Subject: Robot cleaner for next season

Hello,

We build floor-care machines for a large appliance brand that renews our contract every year. It now wants a robot that vacuums and mops in one run, 300,000 a year. Sources may change between seasons, so bought motors and bearings should be common types.

It works in furnished homes, at 5 to 40 °C, among hair, grit and wet floors. It has to pass under furniture with 100 mm of clearance, turn round between chair legs 400 mm apart, cross door sills of 35 mm and travel at 0.25 m/s or more. It must find its way in the dark, stop at stairs, and survive a foot on its top. We want square corners swept, the floor mopped right up to the skirting on at least one side, and no wet mop on carpet of up to 8 mm pile. Owners carry it upstairs, so 5 kg is the limit.

Suction is 20 kPa from a 75 W unit, on a 14.4 V battery that lasts 30 minutes at full power. It holds at least 300 ml of dust and 50 ml of water. Owners must be able to clear hair from the suction mouth and change the mops without tools.

The brand's dock exists and can't change. It meets the robot's rear, measured from the centreline and the floor: two charging pins 10 mm to each side, 30 mm up (20 V, 1.5 A); a dust mouth 18 by 21 mm, centred 35 mm to the robot's left and 37.5 mm up; and a water nozzle 73 mm to the left, 62 mm up.

IEC 60335-2-2 applies, and any laser must be class 1 to IEC 60825-1.

We assemble and test in house. Around us are toolmakers, press shops, foundries, machine shops, moulders of plastics and rubber, spring, wire and tube makers, sheet metal and welding shops, printers for prototypes, textile and foam cutters, platers, painters and board assemblers.

Regards

The designer's answer:

**What the rooms ask for**

Three demands pull against each other: 100 mm of height, a 35 mm sill, and a view all round in the dark. The loads are small. At 4.53 kg the robot weighs 44 N, so each side carries about 22 N, and one side carries all 44 N when it lands badly.

**Round, because it must turn between chair legs**

A square body would sweep corners by itself. To turn within 400 mm, though, its half diagonal may be only 200 mm, which leaves a square 283 mm wide. The wheel wells alone span 309 mm. So the body is round, 351.6 mm over the bumper's lip, and the cleaning tools reach out of it.

**A scanner that sinks**

A laser scanner on the roof sees all round in the dark, but the turret's top then stands at 111 mm. A fixed turret fails the 100 mm limit. This one sinks by 22 mm and is then flush with the lid at 89 mm.

Two springs hold the turret up on two steel rods, and a gear motor with an M4 screw only draws it down. At 1000 rpm and 0.7 mm pitch that takes 1.9 s. A foot on the turret pushes it down onto the chassis, and no load reaches the screw. One rod guides closely; the other runs in a loose bush and only stops rotation, so the two can't jam. A press on the turret's far edge, 74 mm from the close rod, can still bind its 22.5 mm bush, as 22.5 / (2 × 74) allows a friction of only 0.15; the bush must grow.

**Legs for the sill**

A plain wheel that meets a 35 mm edge at 45 degrees needs a radius of 35 / (1 − cos 45°) = 119 mm, far too large for this body. Instead, the drive wheels have a radius of 38 mm, and a leg beside each one swings down through 105 degrees, with a small driven wheel 53 mm from the axle.

The small wheel touches down 47 mm ahead of the axle. The centre of mass is estimated at 7 mm ahead, so the robot tips back onto its tail roller and the nose rises. With the legs at 80 degrees the caster hangs about 48 mm up and passes over the sill. At 105 degrees, with the caster resting on the sill, the drive tyres hang 27 mm up and meet its edge ahead of the small wheels, which leaves them 8 mm to climb.

Each leg needs 22 N × 47 mm = 1.0 N m, or 2.1 N m if one leg carries everything. Its gear motor gives 0.25 N m × 13.3 = 3.3 N m, or about 2.8 after friction. At the 4 N m current limit the sector's teeth carry 4 / 0.024 = 167 N, about 107 MPa at their root. That is close to the breaking strength of moist glass-filled nylon, so the legs are die-cast zinc.

Idlers inside the leg drive the small wheel from the main axle at 32:12. Its 13.5 mm radius then rolls like one of 36 mm, near enough to the tyre's 38.

**Drive wheels**

A 370-size motor at 4700 rpm drives through 62:1, which gives 75 rpm and 0.30 m/s. The peak of 0.7 N m pushes with 18 N at each tyre. The gear case, in PA6-GF30, is also the suspension arm and lets the tyre drop 30 mm. The hub is dished, so the middle of the tyre lies only 1.8 mm from the middle of the inner bearing.

Three steel plates of 3 mm, 118 g together, sit over the front caster to keep it on the floor when the tank and bin are full.

**Rollers that shed hair**

A single roller held at both ends winds hair up with nowhere for it to go. Two rollers turn against each other at about 1190 rpm and throw dirt up into the throat between them. They are held at the left end only, and hair leaves over the tapered free tips. The price is a 149 mm roller on two bearings with centres 9 mm apart.

The module floats 1.5 mm below the floor line, and a cam lifts it 5 mm off wet floors. Its weight, estimated at 6 N, on a 3.25 mm throw needs 0.02 N m, or about 0.03 with friction; the motor gives 0.1.

**Reaching the corner and the skirting**

With the robot against both walls, a corner lies 73 mm beyond the rim. A brush fixed at the stowed place would need bristles that reach 104 mm from its axis and would sweep into the caster. So the brush sits on an arm that swings out 56 degrees toward the corner, and its bristles, on a radius of 75 mm, then reach 91 mm past the lip.

Two spinning pads of 130 mm fit side by side under the rear, but they end 45 mm inside the flank. The right one therefore swings 68 degrees about a pivot until it stands 4.5 mm outside the lip. A tolerance ring slips at 0.6 N m if the pad is knocked.

Each pad is pressed down by about 2.5 N. With a friction of 0.8 at a mean radius of 47 mm it needs 0.09 N m; the drive gives 0.24. When the mop motor reverses, a steep screw lifts the pad by 10.5 mm, so no separate lift motor is needed. Its loops stand 1.5 mm longer once they are free, which leaves 9 mm between the wet cloth and the floor.

**Air, dust and water**

The bin stands over the throat, and the blower lies behind its filter in two soft rings. The bin's inside is 123.6 × (28.8 × 58.4 + 48.8 × 31.4) mm, or 397 ml; filter, inlet and lid leave about 350. A chute leads from a flap in the bin to the dock's dust mouth.

The tank fills until its sensor, 10 mm under the lid, ends the filling, which leaves about 65 ml to use. A peristaltic pump shuts the hoses at rest, so the tank can't siphon.

**Materials at 300,000 a year**

At this volume every large piece earns its own mould. Chassis and bumper are PC-ABS for toughness, top shell and bottom cover ABS, and loaded cases PA6-GF30. Most walls have 0.6 degrees of draft, and edges where mould halves shut on each other lean 3 degrees. Gears are moulded in acetal or nylon where loads allow, and most of the others are sintered steel. Flat steel plates come from progressive dies. The bracket that holds camera and line lasers is zinc, so that heat and creep don't shift them against each other.

**Bought parts and wiring**

Six small drives share the N20 gear motor frame. Wheels and rollers use 370 and 385 motors, and the drive axles and roller shafts run in 686 bearings, so sources can change. Eight 18650 cells give 14.4 V × 6.4 Ah = 92 Wh.

One main board over the roller drive has fourteen sockets along its edges. Leads to moving parts have slack, and the right mop's lead bows over its pivot. Four sensors look down for stairs, and a switch at each wheel reports when it hangs free.

**Assembly and service**

Wheel, roller, mop, brush and turret modules are built on the bench. Caster, ballast, rollers and mop drives go onto the chassis first, then the wheels, lifts, tank and blower. Rear wall, bumper, camera, board and top shell follow, and the battery and bottom cover close it from below.

The roller guard comes off by two thumb latches, and the rollers then pull off their shafts. Each mop holder hangs on a magnet.

**Check against the brief**

- Height: met, 89 mm with the turret down.
- Turning in 400 mm: met with the mop and the brush arm in; the pads stand out 14 mm at the rear and sweep a circle of 377 mm. Only the side brush's soft bristles reach further.
- Mass: 4.53 kg empty, but about 4.8 of the allowed 5 with 0.2 kg of dust and a full tank; to be weighed before it counts as met.
- Speed: met at 14.4 V, 0.30 m/s for the 0.25 asked; a pack run down to 12 V gives just under 0.25 with the same load, so the gearing must be quicker.
- Sill of 35 mm: to be tested; even with the rollers raised, the roller guard clears the edge by less than 2 mm, and the tyres need grip. If the guard catches, the cam must lift higher.
- Corners: met, 91 mm of reach for 73.
- Skirting: met on the right side only; the left pad leaves 45 mm dry. With the right pad out, a 51 mm strip between the pads needs a second pass.
- Carpet: to be tested; the raised pads' loops hang 9 mm above a hard floor, but the tyres sink into soft pile. Should the cloth touch, its screw needs more stroke.
- Suction: the blower is rated 20 kPa and 75 W; the value at the mouth is to be tested.
- Running time: at an estimated 125 W, about 44 minutes; to be tested.
- Dust and water: met, about 350 and 65 ml.
- Tools: met for rollers and mops. The side brush still needs a screwdriver.
- Dock: met; contacts, dust port and valve lie at the given places.
- Volume and common types: met for bearings and most motors, but missed for the blower; blowers of this kind differ in size from maker to maker, and the duct is drawn round a single one, 42 mm across and 52 mm long. Before its mould is released, a second maker must undertake to supply that size with the same output.
- Stairs: to be tested; the robot must stop within the 24 mm from the front sensors to the caster's contact and, with no sensor behind the axle, reverse only over floor just crossed.
- Dark rooms, a foot on top, hair, grit, wet floors, temperature and both standards: to be tested. The brand must first name the foot's load, and the laser makers prove class 1.

Some weak spots stay open. The pads leave a 0.8 mm gap on the centreline, because they may not touch. The raised side brush rubs its bristles on the belly. One bumper screw under the front window has only 3 mm of thread and takes half the torque. The battery sits behind seven screws. Before release the belly must clear the bristles, the short screw's stripping torque be measured, and the brand be asked about the battery.

design.py (build123d, millimetres) builds the pieces and their assembly, and ends with product, the parts list, where each made piece names the folder of its shop programs. Its other words: bodies: what moves as one, the first standing still; joins: how the copies of a body hold; joints: a tree, each at 0 in the pose drawn; stops: copies that meet at the end of a range; couples: gears, screws, belts and cables; followers: pushed along until they touch; rolls: how it runs on the floor; springs: their two ends; cables: drawn only; order: each copy with the way it comes from, and how far; show: about six seconds of the product at work; along: threaded on before the wire is fixed; limbs: a latch, tab or flap that bends as part of its piece; yearly: how many are made in a year; spec: the ratings, loads, sizes and flows of such a product; drives: what moves each axis; tools: tool points with their payload. Part 1 of 5:

FILE: design.py
"""Robot vacuum and mop, 350 mm, with climbing legs, a sinking lidar turret, a swinging side brush and a swinging mop.
The front is -y and the robot's left is +x. Angles in plan count from +x; shell pieces have their origin on the floor under the centre."""

import math
from functools import cache

from build123d import *


def polar(r, angle, at=(0, 0)):
    return at[0] + r * math.cos(math.radians(angle)), at[1] + r * math.sin(math.radians(angle))


def turned(point, angle, at=(0, 0)):
    return polar(point[1], angle + 90, polar(point[0], angle, at))


def bearing_of(a, b):
    return math.degrees(math.atan2(b[1] - a[1], b[0] - a[0]))


def both(*points):
    return [(s * x, y) for s in SIDES for x, y in points]


def shift_of(teeth):
    return PINION_SHIFT if teeth < 17 else 0


def tip(gear):
    return gear[0] * (gear[1] / 2 + 1 + shift_of(gear[1]))


def apart(a, b):
    return a[0] * ((a[1] + b[1]) / 2 + shift_of(a[1]) + shift_of(b[1]))


# Mouldings and their screws
SIDES, O = (1, -1), (0, 0)  # left, right
DRAFT, SHUT_OFF = 0.6, 3  # of the walls, and of an edge along which the mould's halves shut on each other
WALL, THIN = 2, 1.6
CORNER, THIN_CORNER = WALL / 2, THIN / 2  # inside radii where walls meet
PLAY = 0.2  # running clearance of mouldings
TIGHT = 0.03  # press fits; in plastics a knurl, a shoulder or a neighbour keeps the part as well
BOND = 0.04  # play of a seat that is bonded
HEX_PLAY = 0.16  # of a sintered gear on a headed hexagon
BIG, SMALL = 2.9, 2.2  # thread-forming screws, ISO 7049
PILOT = {BIG: 2.3, SMALL: 1.75}
CLEAR = {BIG: 3.2, SMALL: 2.5}
BOSS = {BIG: 3, SMALL: 2.4}
BOSS_TOP = 30
GATE_ROOM = 0.6  # over a gate, whose vestige stands 0.5 proud at most
SUN_GATE, TRUNNION_GATE, CROWN_GATE, BIN_GATE, TANK_GATE = (5.9, 0), (3.3, 7.3), (0, -12), (20, 47), polar(158, 55)

# Body
BODY_R, SHELL_IN = 174.6, 171.4
DECK, DECK_TOP = 21, 23
ROOF, ROOF_TOP, TOP = 84, 86, 89
BELLY, BELLY_FLAT_R, BELLY_R = 10, 126, 164.5
LID_R, LID_UNDER = 163.8, 86.3
BUMPER_TOP, BUMPER_TRAVEL, BUMPER_END, REAR_START = 88.5, 4, 1, 4.5  # the ends in degrees behind the axle
LIP_R, LIP_TOP, STRIP_IN = 175.8, 25.6, 166.5
NOTCH, NOTCH_TOP, NOTCH_LEAN = (-149, -118.8), 42, 2.6  # side brush cut-out: degrees at its foot, height, degrees of lean
STRIP_SCREW_R, STRIP_SCREWS, ARCH_SCREW = 169, (-172, -103, -62, -34, -8), -134.6
WINDOW_X, WINDOW_Z, WINDOW_R = 69.5, (26.5, 72.5), 9
FACE_X, FACE_Y, FACE_Z = 27.5, -167.5, (33, 66)
LENS_Z, LENS_PITCH, LENS_R, LAMP_Z, LAMP = 44, 10, 4.4, 57.5, (9, 8)
LASER_SLOT = (57.2, 53)  # aside, up
LASER_AT, LASER_TOE, LASER = (61, -148.3), 24, (6, 10, 7)  # behind the slot; the two lines cross 110 ahead of the bumper
WALL_EYE, WALL_EYE_Z, WALL_EYE_R, WALL_EYE_HALF = -166.3, 50, 6, 5.5
COVER_SCREWS = [(-47, -111.5), (28.5, -118.5), (119.5, -90.5), (-89, -78), (-130, -65), (-102, 30), (102, 30)]
REAR_SCREWS, REAR_SEAT = both((166.4, 18)) + [(133.7, 99.5), *(polar(167.4, a) for a in (83.8, 122, 149.5))], DECK_TOP + 2.5
COLUMNS, COLUMN_TOP = [*both((104, -70), (133, 82.5)), (-86, 134), (70, -136)], 80.8  # carry the top shell
SCREW_WELL_R = 4.8  # over each column; the lid's magnet bosses stand free in these, as its rim locates it
FRONT_CLIFF, FRONT_CLIFF_TURN, SIDE_CLIFF, CLIFF = (51, -147), 19, (161.2, -1), (4.5, 5)  # half straight and radius of a window
CARPET, CARPET_R, CARPET_NECK = (-40, -128.5), 8.5, 9
TONGUE_X, POST_Y, SPRING_Y, SPRING_Z, TONGUE_TOP = 30.5, -152, (-146, -136), 28.5, 25.5  # bumper guides
SIDE_TAB_X, SIDE_TAB_Y = 158, (-40, -31)  # a tab at each end of the bumper runs under a ledge of the wheel housing
BUMP_SWITCHES = (-128, -52)
CONTACT_X, CONTACT_Z, CONTACT_W = 10, (26, 35), 9

# Gears, as module and teeth
PINION_SHIFT, BACKLASH = 0.3, 0.09
PINION_05, PINION_06, PINION_07, PINION_08, PINION_10 = (0.5, 12), (0.6, 12), (0.7, 12), (0.8, 12), (1, 12)
FIRST, SECOND, FINAL = (0.5, 44), (0.6, 51), (0.8, 48)
SUN, IDLER, ROLLER_GEAR = (0.6, 32), (0.6, 22), (0.6, 33)
LEG_GEAR, LEG_SECTOR = (0.8, 40), (1, 48)
MOP_PINION, MOP_GEAR, MOP_SWING_GEAR, BRUSH_SECTOR = (0.8, 20), (0.8, 40), (0.6, 52), (0.7, 48)
FACE = 3.9  # width of the teeth
CASE_DEPTH, CASE_OUT = 11, 13  # gear cases: seam and outer face, from the motor's face
GEAR_FOOT, GEAR_LONG, GEAR_A, GEAR_B = 2.1, 8.8, 0.3, 4.6  # a compound gear: its hub, and where its two rings start
GEAR_ROOM, GEAR_BORE, IDLER_BORE, GEAR_PIN_SEAT, GEAR_PIN_FOOT = 0.7, 2.15, 3.2, 2 - TIGHT, 0.5
AXLE_D, AXLE_HEX, AXLE_SHORT, AXLE_ROUND, AXLE_LONG = 6, 5, 5.3, 14, 17.5
BEARING = (6, 13, 5)  # 686

# Bought motors
WHEEL_MOTOR, ROLLER_MOTOR, LEG_MOTOR, MOP_MOTOR = (24.4, 37), (27.7, 42), (22, 53), (25, 49)
FACE_25, FACE_385, FACE_22 = (7, 8.5, 3), (10, 8, 2.5), (12, 8.5, 2.5)  # centring boss, radius to the two screws, their thread
MICRO, MICRO_HOLES, MICRO_LONG, MICRO_SHAFT = (12, 10), 4.5, 27, (3, 2.5, 10)  # N20; its screws enter 1.5 at most
PLATE_T, PLATE_FEET = 1.5, [(11.5, -4), (11.5, 4)]
LIFT_FACE, LIFT_SCREW, LIFT_PITCH = 50, 33.5, 0.7  # M4
GUIDE_D, GUIDE_Z, BRUSH_GUIDE_FOOT, LIDAR_GUIDE_FOOT = 3, (24, 85.5), 40, 34
GUIDE_SLOT, GUIDE_SLEEVE = 0.4, 4.1  # in the top shell: how far the second lidar rod may lie off each way, and the bore over the brush's rods

# Wheel modules, in their own frame: x to the rear and y up from the axle, z outward from the gear case
TYRE_R, TYRE_X, RIM_R, TREAD_RIBS = 38, (108.5, 129), 33, 60
CASE_X = 130
TRAIN_ANGLE, LEG_TRAIN_ANGLE = 6, 36.5
SECOND_AT = polar(apart(PINION_08, FINAL), TRAIN_ANGLE)
FIRST_AT = polar(apart(PINION_06, SECOND), TRAIN_ANGLE, SECOND_AT)
WHEEL_MOTOR_AT = polar(apart(PINION_05, FIRST), TRAIN_ANGLE, FIRST_AT)
LEG_GEAR_AT = polar(apart(PINION_10, LEG_SECTOR), LEG_TRAIN_ANGLE)
LEG_MOTOR_AT = polar(apart(PINION_08, LEG_GEAR), LEG_TRAIN_ANGLE, LEG_GEAR_AT)
ARM_PIVOT, ARM_PIN_D, ARM_PIN_LONG, ARM_TUBE, ARM_DROP = (73, -6), 4, 34, -10, 24
ARM_LUGS = [(115.5, 119.7), (143.3, 147.5)]
ARM_SCREWS = [(-3, 32.5), (28, -18.5), (60, 24.8)]
MOP_RELIEF = (20, (46, -35))  # radius and centre of a hollow in the arm plate's edge, for the swung and lifted mop
ARM_PEG, HOUSING_PEG, SPRING_X = (45, 24), (-20, 52), 160.4
LEG_Z, LEG_FLOOR, LEG_SEAM, LEG_OUT, HOOD_IN, HOOD_OUT = 13.3, 14.8, 19.6, 21.2, 21.6, 23.6
LEG_SWING, LEG_WHEEL_R, LEG_WHEEL_Z = 105, 13.5, (6.5, 13)
LEG_STOP_R, LEG_STOP_ROOM = 29.3, 0.45  # the hood's stop: its outside, and the room at its foot over the stowed leg
LEG_PILOT = 1.95  # the screws of the leg's cover want a wider pilot in zinc than in plastics
LEG_AXLE_D, LEG_AXLE_HEX, LEG_AXLE_TIP, LEG_AXLE_HEAD = 3, 2.6, 2.4, (4.6, 0.9)
IDLERS = [apart(SUN, IDLER) + k * apart(IDLER, IDLER) for k in range(3)]  # from the sun gear; leg and brush arm alike
LINK = IDLERS[-1] + apart(IDLER, PINION_06)
LEG_SCREWS = [(-(IDLERS[0] + IDLERS[1]) / 2, 8.2), (-(IDLERS[1] + IDLERS[2]) / 2, -8.2)]
WELL_X, WELL_Y, LEG_WELL_X, LEG_WELL_Y = (107.4, 154.4), (-45, 43), 135, (-68, 65)
HOUSING_ROOF, HOUSING_SCREWS = 79.5, [(112, -51), (126, -51), (160.5, 29)]
SHROUD_R, SHROUD_ARCS = (39.2, 41), [(-30, 29), (44, 70)]  # behind the tyre; the leg's motor fills the gap between the arcs
DROP_SWITCH, DROP_FACE = (96.5, 32.6), 38  # looks up at the leg's motor, which comes within its reach at 21 of the arm's 24 degrees

# Caster and tail roller
CASTER, CASTER_WELL_R, CASTER_ROOF, CASTER_TOP = (0, -132), 24.5, 38.5, 48
CASTER_R, CASTER_W, CASTER_BORE, CASTER_TRAIL, STEM_D = 14, 22, 3.2, 9.5, 5
STEM_RING, STEM_RING_Z = (4, 1), CASTER_TOP + 0.8  # an O-ring over the socket keeps the caster in, and lets a hand pull it out
BALLAST_X, BALLAST_Y, BALLAST_T, BALLAST_PLATES = (-33, 27), (-137.5, -107.5), 3, 3  # the counterweight on the caster well
BALLAST_FOOT, BALLAST_SCREWS = CASTER_ROOF + WALL, both((21, -113))
TAIL_Y, TAIL_Z, TAIL_R, TAIL_W, TAIL_SCREW = 164, 11, 6.5, 8, (0, 152.5)

# Roller module
ROLLER_Y, ROLLER_Z, ROLLER_R, ROLLER_X, CORE_R = (-36, -1), 17, 17, (-81, 68), 7.5
GUARD_X, GUARD_Y, GUARD_Z, GUARD_RIM = 103, (-61, 26), 2.8, 12
MOUTH_X, MOUTH_Y = (-81.5, 68.5), (-52.5, 11.5)
GUARD_MID, LATCH_X, SLEEVE_TURNS = sum(MOUTH_X) / 2, 33.5, (20, 50)
FLOOR_LIP_FOOT, FLOOR_LIP_ENDS, LIP_PADS = 0.2, (65, -24.5), [(GUARD_MID + 57.5 * k, MOUTH_Y[1] + 3.6) for k in (-1, 0, 1)]
SADDLE_X, FLANGE_X, FLANGE_R = (MOUTH_X[1], 69.8), (70, 71.2), 10.4  # the guard's saddle locks each roller by its flange
ROLLER_CASE_X, ROLLER_SINK, ROLLER_LIFT, HOOD_TOP = 84, 1.5, 5, 37.8  # the module rides on the floor by its weight, and follows it down
ROLLER_MID = sum(ROLLER_Y) / 2
ROLLER_MESH = apart(ROLLER_GEAR, ROLLER_GEAR)
ROLLER_AT = [(y, ROLLER_Z) for y in ROLLER_Y]
ROLLER_IDLERS = [(ROLLER_MID - s * ROLLER_MESH / 2, ROLLER_Z + math.sqrt(ROLLER_MESH**2 - ((ROLLER_Y[1] - ROLLER_Y[0] - ROLLER_MESH) / 2) ** 2)) for s in SIDES]
ROLLER_MOTOR_TURN = 170  # the rollers' drive
ROLLER_FIRST = polar(apart(PINION_06, ROLLER_GEAR), 100, ROLLER_IDLERS[0])
ROLLER_MOTOR_AT = polar(apart(PINION_05, FIRST), ROLLER_MOTOR_TURN, ROLLER_FIRST)
ROLLER_CASE_SCREWS, CASE_TAB_SCREWS = [(-53.5, 29.5), (7.3, 31), (-12, 53.3)], [(75.5, -22.5), (75.5, -14.5)]
THROAT, THROAT_TOP = (-58, -2, -13, 5), 44.9
BRIDGE, BRIDGE_TOP, BRIDGE_X = 45, 47, (-86, 38)  # the chassis over the rollers
LIFT_POSTS, POST_FOOT, BAR_Z = [(-78, -26.5), (26, -26.5)], 41.5, (56.5, 60)  # on the line through the module's centre of mass
LIFT_STOPS = [(-65.5, -33), (-65.5, -4)]  # level the raised module
CAM_AT, CAM_R, CAM_FINGER = (12, -33.5, BRIDGE_TOP + MICRO[1] / 2), 6.25, (8.5, 1.6)  # the motor's face; the stop finger's reach and half width
CAM_THROW = (ROLLER_SINK + ROLLER_LIFT) / 2
CAM_TURN = math.degrees(math.acos(1 - ROLLER_SINK / CAM_THROW))  # from its lower dead centre, with the rollers just on the floor
CLAMP_AT, CLAMP_HALF, CLAMP_FOOT = (CAM_AT[0], CAM_AT[1] - 12), 11, 4.5
CLAMP_SCREWS = [(CLAMP_AT[0] + s * CLAMP_HALF, CLAMP_AT[1]) for s in SIDES]

# Side brush
BRUSH_PIVOT, BRUSH_OUT, BRUSH_SWING, BRUSH_LIFT = (-80.5, -132), 186.5, 56, 10
BRUSH_ARM_Z, BRUSH_SEAM, BRUSH_HEAD_R, BRUSH_ROOT_R, BARREL_Z = (24.5, 36), 26, 17.5, 13, 18.5
BRUSH_HUB_R, BRUSH_HUB_Z, BRUSH_TURN = 15.5, (10.5, 18.2), 20
BRUSH_AT = polar(LINK, BRUSH_OUT, BRUSH_PIVOT)
BRUSH_ARM_SCREWS = [(LINK - 18, -10.5), (LINK - 18, 10.5), (-4, -6.4), (-4, 6.4)]
TRUNNION_R, TRUNNION_TOP, TRUNNION_SCREWS = 10, 56.6, [(0, -7.6), (0, 7.6)]
CARRIAGE_Z, BRUSH_GEAR_Z, SECTOR_Z = (54.5, 56.5), 27.6, 58.2
BRUSH_SWING_ANGLE, SECTOR_TEETH = 10, (23, 33)
BRUSH_SWING_AT = polar(apart(PINION_07, BRUSH_SECTOR), BRUSH_SWING_ANGLE, BRUSH_PIVOT)
BRUSH_LIFT_AT, BRUSH_GUIDES = (-78.5, -97), [(-64, -113), (-90, -88)]

# Mops; a drive's own frame has its pivot at the origin and the spindle on x
MOPS, MOP_ARM, MOP_SWING, MOP_LEAD = both((65.4, 104.5)), 45, 68, 8  # swung out, the pad stands 4.5 past the bumper's lip
MOP_FLOAT, MOP_LIFT = 1.5, 12  # the pad floats so far up and down, and so leaves the floor by 10.5
LEFT_TURN, RIGHT_TURN = 109, 63
LEFT_PIVOT, RIGHT_PIVOT = MOP_PIVOTS = [polar(-MOP_ARM, turn, at) for turn, at in zip((LEFT_TURN, RIGHT_TURN), MOPS)]
PAD_R, PAD_T, HOLDER_R, HOLDER_HUB_R = 65, 5, 61, 19.5
SPINDLE_AT = (MOP_ARM, 0)
MOP_MOTOR_ANGLE = 230
MOP_MOTOR_AT = polar(apart(MOP_PINION, MOP_GEAR), MOP_MOTOR_ANGLE, SPINDLE_AT)
MOP_BASE, MOP_FLOOR, MOP_SEAM, MOP_LID, MOP_TOWER = 23.2, 25.2, 32.4, 34.4, 67.5
MOP_SCREWS = [(22.4, -1.8), (47.2, -22.6)]
SOCKET_R, SOCKET_Z, STEM_HEX, MOP_NUT_Z = 6.5, (9, 30), 7, (42, 50.5)
MOP_SWING_AT, MOP_SWING_Z = polar(apart(PINION_06, MOP_SWING_GEAR), -60, RIGHT_PIVOT), 56
SLIP_RING = (11, 12, 3)  # on top of the case's hub, in the swing gear's bore
SLIP_Z = (MOP_SWING_Z + GEAR_A, MOP_SWING_Z + GEAR_A + SLIP_RING[2])
MOP_LOCK, LOCK_TOP = (22, 12), 28.2  # the screw that fixes the left drive
NOZZLES = [(102, 74), (-76, 132), (107.5, 93)]  # one over each mop, and the tank's overflow

# Lidar turret
TURRET, TURRET_LIFT = (0, -98.5), 22
CROWN_R, CROWN_Z, DRUM_R, SKIRT_R, SKIRT_TOP, CAP_R, BUTTON_R = 32.5, (101, 111), 27.8, 33, 87.7, 30.5, 17.5
TRAY_Z = (76.5, 78.5)
LIDAR_LIFT_AT, LIDAR_GUIDES = (37.5, -126.5), both((39, -113))
LIDAR_SCREWS, SKIRT_SCREWS = [polar(19, 45 + 90 * k) for k in range(4)], [polar(29.2, 30 + 120 * k) for k in range(3)]
KEY_BOARD_Z, KEY_BOARD_SCREWS, KEY_LEAD = 104.4, [(-20, 0), (20, 0)], (8, 3.8, (0, 23.3), 0.8)  # the lead's hole passes its plug
KEYS, KEY_POST_FOOT = [(0, 8), (0, -8)], KEY_BOARD_Z + 3.15  # power and home, under one rocking disc; its posts end 0.3 over the switches
ROCKER, ROCKER_TILT = (24, 22), 4  # the plate under that disc
TURRET_SPRING = (7, 8.2, TRAY_Z[0] - DECK_TOP)  # bore, outside, fitted length

# Bin, blower, water, battery and board
BIN_X, BIN_Y, BIN_STEP_Y, BIN_Z, BIN_STEP, BIN_R, BIN_WALL = 64, (-18, 64), 30.5, (DECK_TOP, 83.6), 50, 6, 2.2
BLOWER, BLOWER_R, BLOWER_Y, DUCT_R, DUCT_Y = (-6, 56), 21, (72.3, 124.3), 26.4, (65.9, 132.9, 169)
MOUNT_LIP, GASKET_T = 4.6, 3.5  # the foam is squeezed to 2.5 between bin and duct
DUCT_SCREWS, DUCT_SEAT, DUCT_LUG, BLOWER_LEAD = [(BLOWER[0] - 31.5, 118), (BLOWER[0] + 35, 118)], BLOWER[1] + 1.5, 2.3, 98
FILTER = (58, 44, 9)
CHUTE_X, CHUTE_TOP, CHUTE_SCREWS = (23.5, 46), 50, [(49.5, 73), (49.5, 131), (18, 146)]
CHUTE_FLANGE, CHUTE_GASKET, CHUTE_GAP = 1.2, (3, 2), 1.45  # the foam's width and thickness, and what it is squeezed to
CHUTE_LAND = 170.7  # from the centre to a flat on the rear wall
CHUTE_TURN = math.degrees(math.acos(sum(CHUTE_X) / 2 / (CHUTE_LAND - CHUTE_GAP)))
BIN_LATCH_Y, BIN_CATCH_Z, INLET_TOP = sum(BIN_Y) / 2, 74.6, BIN_STEP + 10
TANK_R, TANK_ANGLES, TANK_Z, TANK_SCREWS = (146.5, 170.4), (39.3, 69.8), (DECK_TOP, 77.5), [polar(142.6, 36.5), polar(142.6, 66)]
VALVE_ANGLE, VALVE_Z, TANK_WALL = 65, 62, 1.8
PUMP_AT, PUMP_R, PUMP_PORTS = (-50, 143), 8, [polar(4.2, 120 * k) for k in range(3)]
BATTERY, BATTERY_Y, BATTERY_FOOT, POCKET_TOP = (135, 37, 37), -85.3, BELLY + 1.8, 51.8
BATTERY_PLUG, PLUG_BAY = (BATTERY[0] / 2 + 5.5, BATTERY_Y), (15, 18)  # the socket on the pack's end looks up, under a window that passes the plug
BOARD_Z, BOARD_T = 71, 1.6
BOARD_X, BOARD_Y, WING = 98, (-62, -24), (46, -118)  # the wing's inner front corner
BOARD_SCREWS = [(-80, -43), (-20, -56), (22, -56), (92, -71), (92, -112), (52, -112)]
PLUGS = {  # the middle of each socket's mouth on the board's edge, the way it faces, and its pins
    "battery": (BOARD_X, -56, 0, 3), "left wheel": (BOARD_X, -91, 0, 10), "blower": (92, BOARD_Y[1], 90, 2), "left mop": (76, BOARD_Y[1], 90, 9),
    "dock": (-72.5, BOARD_Y[1], 90, 2), "right mop": (-87, BOARD_Y[1], 90, 9), "right wheel": (-85, BOARD_Y[0], -90, 10), "side brush": (-66, BOARD_Y[0], -90, 6),
    "right sensors": (-48, BOARD_Y[0], -90, 9), "speaker": (-34, BOARD_Y[0], -90, 2), "rollers": (34, BOARD_Y[0], -90, 4), "turret": (WING[0], -78, 180, 11),
    "camera": (65.2, WING[1], -90, 8), "left sensors": (81.5, WING[1], -90, 5)}
PROCESSOR, PROCESSOR_SIZE, THERMAL_PAD = (71, -92), (15, 1.4), 0.5
SPREADER, SPREADER_NOTCH = (32, 32, 2), (6.5, 3)
SPEAKER, SPEAKER_R = (-118, -94), 14


# Sketches and features that many pieces share


def disc(r, at=O):
    return Sketch([Face(Wire.make_circle(r, Plane((*at, 0))))])


def discs(r, places):
    return Sketch([disc(r, at).face() for at in places])


def outline(*corners):
    """A polygon; a third number rounds that corner."""
    if sum(a[0] * b[1] - a[1] * b[0] for a, b in zip(corners, corners[1:] + corners[:1])) < 0:
        corners = corners[::-1]
    face = Face(Wire.make_polygon([(c[0], c[1], 0) for c in corners]))
    for c in corners:
        if len(c) > 2 and c[2]:
            face = face.fillet_2d(c[2], [face.vertices().sort_by_distance((c[0], c[1], 0))[0]])
    return Sketch([face])


def rect(x0, x1, y0, y1, r=0):
    return outline((x0, y0, r), (x1, y0, r), (x1, y1, r), (x0, y1, r))


def block(w, h, at=O, r=0):
    return rect(at[0] - w / 2, at[0] + w / 2, at[1] - h / 2, at[1] + h / 2, r)


def hexagon(flats, at=O):
    return outline(*(polar(flats / math.sqrt(3), 60 * k, at) for k in range(6)))


def flatted(d, across):
    return disc(d / 2) - rect(across - d / 2, d, -d, d)


def arc(r, a0, a1, at=O):
    return Edge.make_three_point_arc(*(polar(r, a, at) for a in (a0, (a0 + a1) / 2, a1)))


def hull(*circles, grow=0):
    """The outline that a band takes round circles (centre, radius)."""
    circles, runs = [(c, r + grow) for c, r in circles], []
    for a, ra in circles:
        for b, rb in circles:
            if math.dist(a, b) > abs(ra - rb):
                out = (bearing_of(a, b) - math.degrees(math.acos((ra - rb) / math.dist(a, b)))) % 360
                if all(turned(c, -out)[0] + r <= turned(a, -out)[0] + ra + 1e-6 for c, r in circles):
                    runs.append((out, a, ra, b, rb))
    runs.sort()
    edges = []
    for (out, a, ra, b, rb), after in zip(runs, runs[1:] + runs[:1]):
        edges += [Edge.make_line(polar(ra, out, a), polar(rb, out, b)), arc(rb, out, out + (after[0] - out) % 360, b)]
    return Sketch([Face(Wire(edges))])


def slot(a, b, r):
    return hull((a, r), (b, r))


def fan(r0, r1, a0, a1, at=O):
    sides = [Edge.make_line(polar(r0, a, at), polar(r1, a, at)) for a in (a0, a1)]
    return Sketch([Face(Wire([arc(r1, a0, a1, at), sides[1], *([arc(r0, a1, a0, at)] if r0 else []), sides[0]]))])


def teeth(gear, span=None):
    """Involute teeth of 20 degrees with one tooth on +x; span (first, last tooth) gives a sector."""
    m, z = gear
    pitch, top = m * z / 2, tip(gear)
    root, base = top - 2.25 * m, pitch * math.cos(math.radians(20))
    involute = lambda r: math.tan(a := math.acos(min(base / r, 1))) - a
    half = lambda r: math.degrees((m * (math.pi / 2 + 2 * shift_of(z) * math.tan(math.radians(20))) - BACKLASH) / (2 * pitch) + involute(pitch) - involute(r))
    low, step, edges = max(base, root) if base > root + 0.1 else root, 360 / z, []
    flank = (low, (low + top) / 2, top)
    first, last = span or (0, z - 1)
    for k in range(first, last + 1):
        at = lambda r, side: polar(r, k * step + side * half(r))
        edges += [Edge.make_three_point_arc(*(at(r, -1) for r in flank)), Edge.make_line(at(top, -1), at(top, 1)), Edge.make_three_point_arc(*(at(r, 1) for r in flank[::-1]))]
        if low > root:
            edges += [Edge.make_line(at(root, -1), at(low, -1)), Edge.make_line(at(low, 1), at(root, 1))]
        if not span or k < last:
            edges.append(Edge.make_line(at(root, 1), polar(root, (k + 1) * step - half(root))))
    if span:
        edges += [Edge.make_line(polar(root, last * step + half(root)), O), Edge.make_line(O, polar(root, first * step - half(root)))]
    face = Face(Wire(edges))
    return Sketch([face if face.normal_at().Z > 0 else -face])


def prism(sketch, z0, z1, lean=DRAFT, on=Plane.XY):
    """The sketch, true at z0, drawn to z1 with its sides leaning in."""
    solids = extrude(Pos(0, 0, z0) * sketch, abs(z1 - z0), dir=(0, 0, z1 - z0), clean=False, mode=Mode.PRIVATE).solids()
    if lean:
        neutral = Plane((0, 0, z0), z_dir=(0, 0, z1 - z0))
        solids = [s.draft([f for f in s.faces() if abs(f.normal_at().Z) < 0.5], neutral, lean) for s in solids]
    return Part([on * s for s in solids])


def pad(sketch, z0, z1, lean=DRAFT, on=Plane.XY):
    add(prism(sketch, z0, z1, lean, on))


def plate(sketch, z0, z1, on=Plane.XY):
    add(prism(sketch, z0, z1, 0, on))


def pocket(sketch, mouth, floor, lean=DRAFT, on=Plane.XY):
    add(prism(sketch, mouth, floor, lean, on), mode=Mode.SUBTRACT)


def level(body, z):
    """The body's edges that lie at that height."""
    return [edge for edge in body.edges() if all(abs(edge.position_at(f).Z - z) < 0.001 for f in (0, 0.5, 1))]


def rounded(body, z, r=CORNER):
    return Part([solid.fillet(r, level(solid, z)) for solid in body.solids()])


def round_pocket(sketch, mouth, floor, r=CORNER, lean=DRAFT):
    """A pocket with a radius round its floor."""
    add(rounded(prism(sketch, mouth, floor, lean), floor, r), mode=Mode.SUBTRACT)


def stepped_hollow(sketch, mouth, floor, step_y, step_z, r, nose=0):
    """A hollow whose floor steps up ahead of step_y, with a radius round both floors."""
    step = prism(rect(-BODY_R, BODY_R, -BODY_R, step_y), floor - 1, step_z)
    hollow = (prism(sketch, mouth, floor) - (rounded(step, step_z, nose) if nose else step)).solid()
    return hollow.fillet(r, level(hollow, floor) + [edge for edge in level(hollow, step_z) if edge.center().Y < step_y - nose - 1])


def rooted(sketch, z0, z1, r=CORNER, lean=DRAFT):
    """A drafted prism with a fillet round its root, which runs out just under the floor that it stands on."""
    sunk = z0 - math.copysign(0.02, z1 - z0)
    floor = lambda z: prism(disc(2 * BODY_R), z, 2 * z0 - z1, 0)
    body = (prism(sketch, sunk, z1, lean) + floor(sunk)).solid()
    return body.fillet(r, [edge for edge in level(body, sunk) if edge.position_at(0).length < 1.5 * BODY_R]) - floor(z0)


def wall_on(floor, seam, sketch, z0, z1, r=THIN_CORNER, lean=DRAFT):
    """A wall with a fillet at its root, which stays within the outline that its floor has at the seam."""
    add(rooted(sketch, z0, z1, r, lean) & prism(floor, seam, z1, lean))


def cut(sketch, z0, z1, on=Plane.XY):
    pocket(sketch, z0, z1, 0, on)


def holes(d, places, z0, z1, on=Plane.XY):
    cut(discs(d / 2, places), z0, z1, on)


def bosses(screw, places, foot, top, depth=None):
    """Screw bosses from foot to top, with their pilot holes."""
    pad(discs(BOSS[screw] + abs(top - foot) * math.tan(math.radians(DRAFT)), places), foot, top)
    holes(PILOT[screw], places, top, top + math.copysign(depth, foot - top) if depth else foot)


def spun(profile, at=O, a0=0, a1=360):
    """A profile of (r, z) corners, or a sketch of them, turned about the upright through at."""
    sketch = profile if isinstance(profile, Sketch) else outline(*profile)
    return Pos(*at) * Rot(0, 0, a0) * revolve(Plane.XZ * sketch, Axis.Z, a1 - a0, mode=Mode.PRIVATE)


def lead_ins(d, places, mouth, way, size=0.5):
    """Chamfers the mouths of holes that run up (1) or down (-1) from there."""
    for at in places:
        add(spun([(0, mouth), (d / 2 + size, mouth), (d / 2 - 0.1, mouth + way * (size + 0.1)), (0, mouth + way * (size + 0.1))], at), mode=Mode.SUBTRACT)


def lean_of(height):
    return abs(height) * math.tan(math.radians(DRAFT))


def facing(angle, z=0):
    """An upright plane through the centre that looks out at that angle: x runs round the body and y up."""
    return Plane((0, 0, z), x_dir=(*polar(1, angle + 90), 0), z_dir=(*polar(1, angle), 0))


ALONG_X = Plane.YZ  # sketches in (y, z), drawn along x
FORWARD = Plane.XZ  # sketches in (x, z), drawn along -y


def mirrored(part, about):
    with BuildPart() as other:
        add(part.mirror(about))
    return other.part


# Standard parts


@cache
def make_screw(d, length):
    """Pan head with a cross recess: ISO 7049 thread-forming, or ISO 7045 metric."""
    head, high = {BIG: (5.5, 2.4), SMALL: (4.2, 1.8), 1.6: (3.2, 1.3), 2: (4, 1.6), 2.5: (5, 2.1), 3: (5.6, 2.4)}[d]
    point = (0.1 * d, 0.8 * d) if d in PILOT else (0.38 * d, 0.12 * d)
    with BuildPart() as screw:
        add(spun([(0, -length), (point[0], -length), (d / 2, point[1] - length), (d / 2, 0), (head / 2, 0), (head / 2, 0.55 * high), (0.32 * head, high), (0, high)]))
        cut(block(0.52 * head, 0.12 * head) + block(0.12 * head, 0.52 * head), high, 0.4 * high)
    return screw.part


@cache
def make_pin(d, length):
    with BuildPart() as pin:
        plate(disc(d / 2), 0, length)
        chamfer(pin.edges().filter_by(GeomType.CIRCLE), 0.3)
    return pin.part


@cache
def make_ring(bore, outside, length):
    with BuildPart() as ring:
        plate(disc(outside / 2) - disc(bore / 2), 0, length)
    return ring.part


def make_bearing_inner():
    return make_ring(BEARING[0], 8.2, BEARING[2])


def make_bearing_outer():
    with BuildPart() as ring:
        plate(disc(BEARING[1] / 2) - disc(5.3), 0, BEARING[2])
        plate(disc(5.3) - disc(4.15), 0.3, BEARING[2] - 0.3)  # seals
    return ring.part


ARM_PIN_GROOVE = (ARM_LUGS[1][1] - ARM_LUGS[0][0] + 0.3, 0.65, 3.2)  # from the head; its width and diameter, for DIN 6799


def make_arm_pin():
    r, (start, wide, d) = ARM_PIN_D / 2, ARM_PIN_GROOVE
    with BuildPart() as pin:
        add(spun([(0, 1), (3, 1), (3, 0), (r, 0), (r, -start), (d / 2, -start), (d / 2, -start - wide), (r, -start - wide), (r, 0.4 - ARM_PIN_LONG), (r - 0.4, -ARM_PIN_LONG), (0, -ARM_PIN_LONG)]))
    return pin.part


def make_pin_clip():
    with BuildPart() as clip:
        plate(disc(3.5) - disc(ARM_PIN_GROOVE[2] / 2) - rect(0, 4, -1.35, 1.35), 0, 0.6)
    return clip.part


@cache
def make_o_ring(bore, cord):
    with BuildPart() as ring:
        Torus((bore + cord) / 2, cord / 2)
    return ring.part


@cache
def make_magnet(d, length):
    with BuildPart() as magnet:
        plate(disc(d / 2), 0, length)
    return magnet.part


@cache
def make_can_motor(size, shaft, face, gearbox=0):
    """A round motor with its face on z = 0, two tapped holes on y, and a plug at the rear; with a gearbox of that length."""
    (d, length), (boss, reach, screw) = size, face
    with BuildPart() as motor:
        plate(disc(d / 2), -length + 6, 0)
        chamfer(motor.edges().filter_by(GeomType.CIRCLE), 0.4)
        if gearbox:
            cut(disc(d) - disc(d / 2 - 0.3), -gearbox, -gearbox - 0.8)
        plate(disc(d / 2 - 1.2), -length, -length + 6)  # encoder cap
        plate(disc(boss / 2), 0, 1.8)
        holes(shaft + 0.06, [O], 2, -8)
        holes(screw, [(0, -reach), (0, reach)], 0, -4)
        cut(block(8, 7, (0, d / 2 - 3.5)), -length, -length + 4)  # socket
    return motor.part


@cache
def make_shaft(d, across, length):
    with BuildPart() as shaft:
        plate(disc(d / 2), -7.9, 2)
        plate(flatted(d, across) if across < d else disc(d / 2), 2, length - 0.3)
        pad(flatted(d, across) if across < d else disc(d / 2), length - 0.3, length, 45)
    return shaft.part


@cache
def make_micro_motor():
    """N20 gear motor: face on z = 0, M1.6 holes on y."""
    with BuildPart() as motor:
        plate(block(MICRO[1], MICRO[0], r=0.6), -9, 0)
        plate(disc(MICRO[0] / 2) & block(MICRO[1], 20), -24, -9)
        plate(block(5, 8), 0.5 - MICRO_LONG, -24)
        cut(block(5, 6, (1.5, 0)), 0.5 - MICRO_LONG, -24.4)  # socket
        plate(disc(2), 0, 0.8)
        holes(3.06, [O], 1, -8)
        holes(1.6, [(0, -MICRO_HOLES), (0, MICRO_HOLES)], 0, -2.5)
    return motor.part


def make_lift_screw():
    """The M4 lead screw that is the shaft of an N20 gear motor."""
    with BuildPart() as shaft:
        plate(disc(1.5), -7.9, 1.2)
        plate(disc(2), 1.2, LIFT_SCREW)
    return shaft.part


def make_optical_switch():
    with BuildPart() as switch:
        plate(block(8, 5), 0, 5)
        holes(2, [(-1.8, 0), (1.8, 0)], 0, 0.4)
        cut(rect(-2.5, 2.5, -0.5, 2.5), 1.2, 4.1)  # socket
    return switch.part


# Gears


def gear_ring(gear, z0, hub_r):
    """A ring of teeth on a thinner web."""
    plate(teeth(gear), z0, z0 + FACE)
    if (rim := tip(gear) - 2.25 * gear[0] - 1.5) > hub_r + 1.5:
        pocket(disc(rim) - disc(hub_r), z0, z0 + 0.9, 3)
        pocket(disc(rim) - disc(hub_r), z0 + FACE, z0 + FACE - 0.9, 3)


def make_first_gear():
    with BuildPart() as gear:
        gear_ring(FIRST, GEAR_A, 4.8)
        plate(teeth(PINION_06), GEAR_A + FACE, GEAR_B + FACE)
        plate(disc(2.4), 0, GEAR_LONG)
        holes(GEAR_BORE, [O], 0, GEAR_LONG)
    return gear.part


def make_second_gear():
    with BuildPart() as gear:
        gear_ring(SECOND, GEAR_B, 6.2)
        plate(teeth(PINION_08), GEAR_A, GEAR_B)
        plate(disc(2.4), 0, GEAR_LONG)
        holes(GEAR_BORE, [O], 0, GEAR_LONG)
    return gear.part


def plain_gear(gear, bore, hub_r=0):
    with BuildPart() as wheel:
        gear_ring(gear, GEAR_A, hub_r or tip(gear))
        if hub_r:
            plate(disc(min(hub_r, 4)), 0, FACE + 2 * GEAR_A)
        cut(bore, -1, FACE + 1)
    return wheel.part


def make_final_gear():
    return plain_gear(FINAL, hexagon(AXLE_HEX + HEX_PLAY))


def make_sun_gear():
    """A pip beside the hub takes the mould's gate, clear of the face that the hub runs on."""
    with BuildPart() as gear:
        add(plain_gear(SUN, hexagon(AXLE_HEX + 0.06), 4.5))
        plate(disc(1, SUN_GATE), GEAR_A + FACE / 2, FACE + 2 * GEAR_A)
    return gear.part


def make_leg_sun_gear():
    """The hexagon's corners are relieved, so that they don't crack in the quench."""
    return plain_gear(SUN, hexagon(AXLE_HEX + HEX_PLAY) + [disc(0.3, polar(2.75, 60 * k)) for k in range(6)])


def make_leg_idler():
    return plain_gear(IDLER, disc(IDLER_BORE / 2))


def make_roller_gear():
    """Its long hub runs close under the case's plate, which keeps it on the shaft."""
    with BuildPart() as gear:
        gear_ring(ROLLER_GEAR, GEAR_A, 4.5)
        plate(disc(4), 0, GEAR_LONG - GATE_ROOM)
        cut(hexagon(AXLE_HEX - 2 * TIGHT), 0, GEAR_LONG)
    return gear.part


def make_idler():
    return plain_gear(IDLER, disc(IDLER_BORE / 2), 3)


def bonded_pinion(gear, d, across):
    """The motor's flat carries the torque, and retaining compound keeps the pinion on the shaft."""
    return plain_gear(gear, flatted(d + BOND, across + BOND))


def make_motor_pinion():
    return bonded_pinion(PINION_05, 2, 1.7)


def make_roller_pinion():
    return plain_gear(PINION_05, disc((2.3 - TIGHT) / 2))


def make_leg_pinion():
    return bonded_pinion(PINION_08, 4, 3.5)


def make_leg_wheel_pinion():
    return plain_gear(PINION_06, hexagon(LEG_AXLE_HEX + BOND))


def make_brush_pinion():
    return bonded_pinion(PINION_06, *MICRO_SHAFT[:2])


def make_swing_pinion():
    return bonded_pinion(PINION_07, *MICRO_SHAFT[:2])


def make_mop_pinion():
    return bonded_pinion(MOP_PINION, 4, 3.5)


def make_roller_idler():
    with BuildPart() as gear:
        gear_ring(ROLLER_GEAR, GEAR_A, 4)
        plate(disc(2), 0, GEAR_LONG)
        holes(GEAR_BORE, [O], 0, GEAR_LONG)
    return gear.part


LEG_GEAR_Z = (CASE_OUT + 0.15, 18, HOOD_IN - 0.15)


def make_leg_gear():
    foot, step, top = (z - LEG_GEAR_Z[0] for z in LEG_GEAR_Z)
    with BuildPart() as gear:
        plate(teeth(PINION_10), foot, step)
        plate(Rot(0, 0, 180 / LEG_GEAR[1]) * teeth(LEG_GEAR), step, top)
        holes(3.1, [O], foot, top)
    return gear.part


AXLE_PROFILE = [(0, -AXLE_SHORT), (2.3, -AXLE_SHORT), (AXLE_D / 2, 0.7 - AXLE_SHORT), (AXLE_D / 2, AXLE_ROUND - 0.5), (2.9, AXLE_ROUND),
                (2.9, AXLE_ROUND + AXLE_LONG - 0.7), (2.2, AXLE_ROUND + AXLE_LONG), (0, AXLE_ROUND + AXLE_LONG)]  # lead-ins at both ends and onto the seat


def make_axle():
    """Wheel axle and roller shaft: a seat for two 686 bearings between two hexagons; the short one is tapped M3."""
    with BuildPart() as axle:
        plate(disc(AXLE_D / 2), 0, AXLE_ROUND)
        plate(hexagon(AXLE_HEX), -AXLE_SHORT, 0)
        plate(hexagon(AXLE_HEX), AXLE_ROUND, AXLE_ROUND + AXLE_LONG)
        add(spun(AXLE_PROFILE), mode=Mode.INTERSECT)
        holes(3, [O], -AXLE_SHORT, 2)
        add(spun([(0, 2), (1.25, 2), (1.25, 4), (0, 4.75)]), mode=Mode.SUBTRACT)
    return axle.part


def make_motor_plate():
    """Carries an N20 gear motor by its face."""
    with BuildPart() as part:
        plate(rect(-6, 15.5, -8, 8, 2), 0, PLATE_T)
        holes(4.2, [O], 0, PLATE_T)
        holes(1.8, [(0, -MICRO_HOLES), (0, MICRO_HOLES)], 0, PLATE_T)
        holes(CLEAR[BIG], PLATE_FEET, 0, PLATE_T)
    return part.part


def bearing_boss(places, root=0):
    """Seats for two 686 bearings, on the motor's side of a gear case."""
    end, width = WALL - AXLE_ROUND, BEARING[2]
    add(rooted(discs(8.7, places), 0, end, root) if root else prism(discs(8.7, places), 0, end))
    pocket(discs(BEARING[1] / 2 - 0.9, places), WALL, end)
    holes(BEARING[1] - TIGHT, places, end, end + width)
    holes(BEARING[1] - TIGHT, places, WALL, WALL - width)
    for at in places:
        for z, way in ((end, 1), (WALL, -1)):
            add(spun([(0, z), (BEARING[1] / 2 + 0.3, z), (BEARING[1] / 2 - 0.3, z + 0.6 * way), (0, z + 0.6 * way)], at), mode=Mode.SUBTRACT)


def gear_pin_seats(places):
    """Each with a shoulder that the pin is pressed against."""
    holes(GEAR_PIN_SEAT, places, GEAR_PIN_FOOT, WALL)
    holes(1.2, places, 0, WALL)


def either_side(at, reach, angle):
    return [polar(s * reach, angle + 90, at) for s in SIDES]


def motor_seat(at, angle, face, z0, z1):
    boss, reach, screw = face
    holes(boss + 0.1, [at], z0, z1)
    holes(screw + 0.3, either_side(at, reach, angle), z0, z1)


# Wheel modules

WHEEL_ROOMS = [(O, tip(FINAL) + GEAR_ROOM), (SECOND_AT, tip(SECOND) + GEAR_ROOM), (FIRST_AT, tip(FIRST) + GEAR_ROOM), (WHEEL_MOTOR_AT, 12)]
LEG_DRIVE_ROOMS = [(O, tip(LEG_SECTOR) + GEAR_ROOM), (LEG_GEAR_AT, tip(LEG_GEAR) + GEAR_ROOM), (LEG_MOTOR_AT, 11.6)]
LEG_ROOMS = [(O, tip(SUN) + GEAR_ROOM), ((-IDLERS[2], 0), 9), ((-LINK, 0), 6.4)]
LEG_MOTOR_TURN, LEG_STUDS = LEG_TRAIN_ANGLE, [(-r, 0) for r in IDLERS]
ARM_ROOTS = [(-1, 14), (26, -6), (57, 10)]  # where the screw lugs grow from


def wheel_case(grow):
    return hull(*WHEEL_ROOMS[:3], grow=grow) + hull(*WHEEL_ROOMS[2:], grow=grow)


def arm_outline():
    lugs = [hull((at, BOSS[BIG] + 0.4), (root, 7)) for at, root in zip(ARM_SCREWS, ARM_ROOTS)]
    return wheel_case(WALL) + hull((ARM_PIVOT, 4.8), (WHEEL_MOTOR_AT, 9)) + lugs


@cache
def make_left_arm():
    """The gear case that is also the suspension arm."""
    drop_stop = [turned(p, -ARM_DROP, ARM_PIVOT) for p in ((-7.5, DECK_TOP - TYRE_R - ARM_PIVOT[1]), (-4.5, DECK_TOP - TYRE_R - ARM_PIVOT[1]), (-1, -3), (-4, -1))]
    floor = arm_outline() + disc(28.5) + [fan(27, SHROUD_R[1] + 0.05, a0 - 0.1, a1 + 0.1) for a0, a1 in SHROUD_ARCS]
    with BuildPart() as arm:
        pad(floor, 0, WALL)
        wall_on(floor, 0, Sketch() + [fan(*SHROUD_R, *span) for span in SHROUD_ARCS], 0, WELL_X[0] + 0.6 - CASE_X)  # keeps what the tyre throws out of the body
        wall_on(floor, 0, wheel_case(WALL - 0.1) - wheel_case(0), WALL, CASE_DEPTH)
        wall_on(floor, 0, disc(28.3) - disc(26.7), 0, -3)  # labyrinth inside the wheel's rim
        pad(hull((ARM_PIVOT, 4.4), (WHEEL_MOTOR_AT, 3)) - wheel_case(1), WALL, CASE_DEPTH)
        pad(disc(4.6, ARM_PIVOT) + outline(*drop_stop), 0, ARM_TUBE)
        pad(outline(*drop_stop), 0, WALL)
        pad(discs(BOSS[BIG] + 0.1, ARM_SCREWS), WALL, CASE_DEPTH)
        pocket(discs(PILOT[BIG] / 2 + 0.1, ARM_SCREWS), CASE_DEPTH, CASE_DEPTH - 9.6)
        pad(Sketch() + [slot(at, root, 1.3) - disc(2, at) for at, root in zip(ARM_SCREWS, ARM_ROOTS)] - wheel_case(1), WALL, CASE_DEPTH)
        bearing_boss([O], CORNER)
        motor_seat(WHEEL_MOTOR_AT, TRAIN_ANGLE, FACE_25, 0, WALL)
        gear_pin_seats([FIRST_AT, SECOND_AT])
        for end in (ARM_TUBE, CASE_DEPTH):
            pocket(disc(ARM_PIN_D / 2 + 0.06 + lean_of(end), ARM_PIVOT), end, 0)
    return arm.part


def make_right_arm():
    return mirrored(make_left_arm(), Plane.XY)


ARM_PLATE_HOLES = [(12 + PLAY, O), (2.05, FIRST_AT), (2.05, SECOND_AT), (3 - TIGHT, LEG_GEAR_AT), (ARM_PIN_D + 0.1, ARM_PIVOT), *((CLEAR[BIG], at) for at in ARM_SCREWS)]

def leg_motor_seat():
    """One punch for the motor's boss and its two screws, as a web between them would tear."""
    boss, reach, screw = FACE_22
    face = (disc(boss / 2 + 0.05, LEG_MOTOR_AT) + slot(*either_side(LEG_MOTOR_AT, reach, LEG_MOTOR_TURN), screw / 2 + 0.15)).face()
    return Sketch([face.fillet_2d(0.8, [v for v in face.vertices() if math.dist((v.X, v.Y), LEG_MOTOR_AT) < reach - 1])])


def arm_plate_outline():
    whole = hull((O, WHEEL_ROOMS[0][1] + WALL), (SECOND_AT, WHEEL_ROOMS[1][1] + WALL), (WHEEL_MOTOR_AT, 14), (ARM_PIVOT, 4.8), (LEG_MOTOR_AT, 13.2), *((at, 3.7) for at in ARM_SCREWS))
    face = (whole - disc(*MOP_RELIEF)).face()
    return Sketch([face.fillet_2d(4, face.vertices().sort_by_distance((*MOP_RELIEF[1], 0))[:2])])


def make_arm_plate():
    """Closes the gear case, and carries the leg, its motor and its gear."""
    with BuildPart() as sheet:
        plate(arm_plate_outline(), 0, CASE_OUT - CASE_DEPTH)
        for d, at in ARM_PLATE_HOLES:
            holes(d, [at], 0, CASE_OUT)
        cut(leg_motor_seat(), 0, CASE_OUT)
    return sheet.part


def leg_opening():
    """Where the leg swings out of the hood. Its upper edge is the stop on which the leg is homed; it leans so that the leg bears just under the roof"""
    (_, hub), (_, knee), _ = LEG_ROOMS
    flank = lambda x: (x, hub + THIN + LEG_STOP_ROOM + x * (hub - knee) / IDLERS[2])
    swept = outline((*flank(-19), 3), (-9, 0), (-2, 0), polar(60, -42), (0, -70), (-70, -70), flank(-70))
    return prism((swept & disc(LEG_STOP_R + WALL)) - disc(9.5), CASE_OUT, HOOD_OUT, SHUT_OFF)


@cache
def make_left_hood():
    """Covers the leg's gears, carries the leg's outer journal and the peg of the suspension spring."""
    with BuildPart() as hood:
        pad(hull(*LEG_DRIVE_ROOMS, grow=THIN + 0.1), CASE_OUT, HOOD_OUT)
        pad(fan(LEG_STOP_R - 3, LEG_STOP_R, 130, 160), CASE_OUT, HOOD_OUT)  # thickens the wall at the leg's stop
        plate(Sketch() + [hull((at, BOSS[BIG] + 0.4), (root, 5)) for at, root in zip(ARM_SCREWS, [(8, 26), (23, -8), (49, 24)])], CASE_OUT, CASE_OUT + WALL)
        round_pocket(hull(*LEG_DRIVE_ROOMS), CASE_OUT, HOOD_IN, THIN_CORNER)
        add(leg_opening(), mode=Mode.SUBTRACT)
        pad(disc(2.3, ARM_PEG), HOOD_OUT, SPRING_X - CASE_X + 2.8)  # ends closer to the rear wall than the hook is thick
        holes(1.5, [ARM_PEG], SPRING_X - CASE_X + 2.8, SPRING_X - CASE_X - 1.5)
        holes(10 + PLAY, [O], HOOD_IN, HOOD_OUT)
        holes(3.05, [LEG_GEAR_AT], HOOD_IN, HOOD_OUT)
        holes(CLEAR[BIG], ARM_SCREWS, CASE_OUT, CASE_OUT + WALL)
    return hood.part


def make_right_hood():
    return mirrored(make_left_hood(), Plane.XY)


@cache
def make_left_leg():
    with BuildPart() as leg:
        pad(hull(*LEG_ROOMS, grow=THIN + 0.1), LEG_Z, LEG_SEAM, 1)
        pad(teeth(LEG_SECTOR, (-10, 6)), LEG_Z, LEG_Z + FACE)
        pocket(fan(15, 20.5, -68, 38), LEG_Z + FACE, LEG_FLOOR + 0.3, 3)
        pocket(hull(*LEG_ROOMS), LEG_SEAM, LEG_FLOOR, 2)
        plate(disc(6), CASE_DEPTH, LEG_Z)  # inner journal
        pad(discs(1.55, LEG_STUDS), LEG_FLOOR, LEG_SEAM, 1)
        pad(discs(1, LEG_STUDS[::2]), LEG_SEAM, LEG_OUT - 0.3, 3)  # dowels for the cover
        pad(discs(BOSS[SMALL] + lean_of(LEG_SEAM - LEG_FLOOR), LEG_SCREWS), LEG_FLOOR, LEG_SEAM)
        holes(LEG_PILOT, LEG_SCREWS, LEG_Z, LEG_SEAM)
        holes(AXLE_D + 0.4, [O], CASE_DEPTH, LEG_FLOOR)
        holes(LEG_AXLE_D + 0.1, [(-LINK, 0)], LEG_Z, LEG_FLOOR)
    return leg.part


def make_right_leg():
    return mirrored(make_left_leg(), Plane.XY)


@cache
def make_left_leg_cover():
    with BuildPart() as cover:
        plate(hull(*LEG_ROOMS, grow=THIN), LEG_SEAM, LEG_OUT)
        plate(disc(5) - disc(3.2), LEG_OUT, HOOD_OUT)  # outer journal
        holes(CLEAR[SMALL], LEG_SCREWS, LEG_SEAM, LEG_OUT)
        holes(2.2, LEG_STUDS[::2], LEG_SEAM, LEG_OUT)
        holes(LEG_AXLE_TIP + 0.1, [(-LINK, 0)], LEG_SEAM, LEG_OUT)
    return cover.part


def make_right_leg_cover():
    return mirrored(make_left_leg_cover(), Plane.XY)


LEG_RIM_R, LEG_WHEEL_W, LEG_WHEEL_BORE = 10.5, LEG_WHEEL_Z[1] - LEG_WHEEL_Z[0], LEG_AXLE_D - 0.05


def make_leg_wheel():
    with BuildPart() as wheel:
        pad(disc(LEG_RIM_R), 0, LEG_WHEEL_W)
        pocket(disc(LEG_RIM_R - THIN) - disc(3.6), 0, LEG_WHEEL_W - WALL)
        holes(LEG_WHEEL_BORE, [O], 0, LEG_WHEEL_W)
    return wheel.part


LEG_AXLE_Z = (LEG_WHEEL_Z[0], LEG_FLOOR + 0.2, LEG_SEAM - 0.2, LEG_OUT)  # under the head, both ends of the hexagon, the tip


def make_leg_axle():
    """Knurled in the small wheel, with a hexagon for its pinion; it runs in the leg and the leg's cover."""
    (head, high), (foot, low, top, end) = LEG_AXLE_HEAD, LEG_AXLE_Z
    with BuildPart() as axle:
        plate(disc(head / 2), foot - high, foot)
        plate(disc(LEG_AXLE_D / 2), foot, low)
        plate(hexagon(LEG_AXLE_HEX), low, top)
        plate(disc(LEG_AXLE_TIP / 2), top, end)
    return axle.part


def ribbed(r, depth, count):
    step = 360 / count
    return outline(*(polar(r - d, (k + f) * step) for k in range(count) for f, d in ((-0.24, 0), (0.24, 0), (0.33, depth), (0.67, depth))))


def make_leg_tyre():
    with BuildPart() as tyre:
        plate(ribbed(LEG_WHEEL_R, 0.9, 22), 0, LEG_WHEEL_W)
        pocket(disc(LEG_RIM_R), 0, LEG_WHEEL_W)
    return tyre.part


WHEEL_W = TYRE_X[1] - TYRE_X[0]
WHEEL_SEAT = CASE_X + WALL - AXLE_ROUND - TYRE_X[0]  # where the hub meets the bearing


def make_wheel():
    """Dished hub: the web lies inboard on z = 0, the rim reaches over the gear case's labyrinth."""
    floor = WHEEL_SEAT - AXLE_SHORT
    with BuildPart() as wheel:
        pad(disc(RIM_R), 0, WHEEL_W)
        pocket(disc(RIM_R - 2.3), WHEEL_W, WALL)
        pad(disc(5.4), WALL, WHEEL_SEAT - 0.6)
        plate(disc(4), WHEEL_SEAT - 0.6, WHEEL_SEAT)
        pad(Sketch() + [Rot(0, 0, 45 * k) * rect(5, RIM_R - 1.5, -0.7, 0.7) for k in range(8)], WALL, WHEEL_SEAT - 2)
        cut(hexagon(AXLE_HEX + 0.06), floor, WHEEL_SEAT)
        holes(6.4, [O], 0, floor - THIN)
        holes(3.3, [O], 0, floor)
    return wheel.part


def make_tyre():
    with BuildPart() as tyre:
        plate(ribbed(TYRE_R, 1.4, TREAD_RIBS), 0, WHEEL_W)
        pocket(disc(RIM_R), 0, WHEEL_W)
    return tyre.part


HOUSING_REAR, LEG_ARCH_TOP, ANCHOR, ANCHOR_FOOT = 25, TYRE_R + LEG_WHEEL_R + 2, (SPRING_X, HOUSING_PEG[0]), HOUSING_PEG[1] - 1.5
LEDGE_Y, LEDGE_FOOT = (SIDE_TAB_Y[0], SIDE_TAB_Y[1] + BUMPER_TRAVEL), TONGUE_TOP + PLAY


def wheel_arch(g):
    return rect(WELL_X[0] - g, WELL_X[1] + g, WELL_Y[0] - g, HOUSING_REAR + 10, 3 + g)


def leg_arch(g):
    x0, x1, y0, y1 = LEG_WELL_X - g, WELL_X[1] - 1 + g, LEG_WELL_Y[0] - g, WELL_Y[0] + 6
    return outline((x0, y0, 1 + g), (146 + g / 2, y0, 2), (x1, -62 - g / 3, 2), (x1, y1), (x0, y1))


def housing_end():
    return prism(rect(WELL_X[0] - 8, WELL_X[1] + 15, HOUSING_REAR + 0.6, HOUSING_REAR + 30), DECK_TOP - 1, HOUSING_ROOF + WALL + 1, -SHUT_OFF)


def housing_hollows():
    """All that is formed from below: both arches, the leg motor's way, the cliff sensor's room, and the draft under the anchor, the ledge and the two feet."""
    (x0, x1), y0 = WELL_X, WELL_Y[0]
    arch = lambda plan, top: rounded(prism(plan, DECK_TOP, top), top, THIN_CORNER)
    room = lambda plan, top: prism(plan, top, DECK_TOP, -SHUT_OFF)  # the mould's halves shut on its flanks
    under_lug = lambda x, y0, y1, top: room(rect(x - 5, x1 + 15, y0, y1), top) & prism(rect(x, x1 + 30, y0 - 10, y1 + 10), DECK_TOP, top)
    front_foot = prism(rect(x0 - 1, LEG_WELL_X - 1.7, y0 - 12, y0) - wheel_arch(WALL + 0.15), DECK_TOP, BOSS_TOP) & room(rect(x0 + 0.4, x1, y0 - 10.6, 0), BOSS_TOP)
    return [arch(wheel_arch(0.4), HOUSING_ROOF) - housing_end(), arch(leg_arch(0.3), LEG_ARCH_TOP), room(rect(x0 - 4.4, x0 + 3.4, 16.6, HOUSING_REAR + 3), HOUSING_ROOF),
            room(block(8, 21, (x1, SIDE_CLIFF[1])), DECK + 8), under_lug(x1 + 1.8, ANCHOR[1] - 5.9, ANCHOR[1] + 2.7, ANCHOR_FOOT), under_lug(x1 + 2.2, LEDGE_Y[0] - 0.4, LEDGE_Y[1] + 0.4, LEDGE_FOOT),
            under_lug(x1 + 2, 21, 34, BOSS_TOP), room(rect(x1 - 1, x1 + 3, HOUSING_REAR, 33.5), BOSS_TOP), front_foot]


@cache
def make_left_wheel_housing():
    """Mudguard over wheel and leg, with the arm's upper stop, the eye for the spring's hook and the ledge over the bumper's tab."""
    (x0, x1), y0 = WELL_X, WELL_Y[0]
    stop, stop_z = (CASE_X + 5.3, ARM_SCREWS[0][0]), TYRE_R + ARM_SCREWS[0][1] + BOSS[BIG] + 0.4
    with BuildPart() as housing:
        pad(wheel_arch(WALL + 0.4), DECK_TOP, HOUSING_ROOF + WALL)
        pad(leg_arch(WALL), DECK_TOP, LEG_ARCH_TOP + WALL)
        plate(rect(x0 + 1, LEG_WELL_X - 1, y0 - 10, y0 - 1, 0.6), BOSS_TOP, BOSS_TOP + WALL)
        plate(rect(x1 + 1, SPRING_X + 3.6, ANCHOR[1] - 5.5, ANCHOR[1] + 2.1, 0.8), ANCHOR_FOOT, ANCHOR_FOOT + 3)
        plate(rect(x1 + 1, SIDE_TAB_X + 3.2, *LEDGE_Y, 0.8), LEDGE_FOOT, LEDGE_FOOT + WALL)
        add(housing_end(), mode=Mode.SUBTRACT)
        plate(rect(x1 + 0.8, 163.5, 21.5, 33, 0.8), BOSS_TOP, BOSS_TOP + WALL)
        for hollow in housing_hollows():
            add(hollow, mode=Mode.SUBTRACT)
        pad(block(9.6, 2.4, stop), HOUSING_ROOF, stop_z)
        ribs = block(2.4, 12, stop) + [rect(x0 - 0.6, x1 + 0.6, stop[1] + d - 1.1, stop[1] + d + 1.1) for d in (-5, 0, 5)]  # carry a hard landing from the stop into both walls
        plate(ribs, 2 * TYRE_R + 1.2, HOUSING_ROOF)
        plate(ribs, HOUSING_ROOF + WALL, ROOF - GATE_ROOM)
        pad(rect(x1 + 0.9, x1 + 2.9, HOUSING_REAR - 2, 32.9), BOSS_TOP + WALL, BOSS_TOP + 11)  # the rear foot stands in a corner of two buttresses
        add(prism(outline((x1 + 1, BOSS_TOP + WALL), (163, BOSS_TOP + WALL), (x1 + 2, BOSS_TOP + 12), (x1 + 1, BOSS_TOP + 12)), -26, -20, 0, FORWARD) & prism(rect(x1, 170, 22.2, 24.4), BOSS_TOP, 50))
        holes(CLEAR[BIG], HOUSING_SCREWS, BOSS_TOP, BOSS_TOP + WALL)
        holes(1.8, [(SPRING_X, ANCHOR[1] - 0.8)], ANCHOR_FOOT, ANCHOR_FOOT + 3)
    return housing.part


def make_right_wheel_housing():
    return mirrored(make_left_wheel_housing(), Plane.YZ)


# Roller module

ROLLER_ROOMS = [(at, tip(ROLLER_GEAR) + 0.6) for at in ROLLER_AT + ROLLER_IDLERS] + [(ROLLER_FIRST, tip(FIRST) + GEAR_ROOM), (ROLLER_MOTOR_AT, 12.2)]
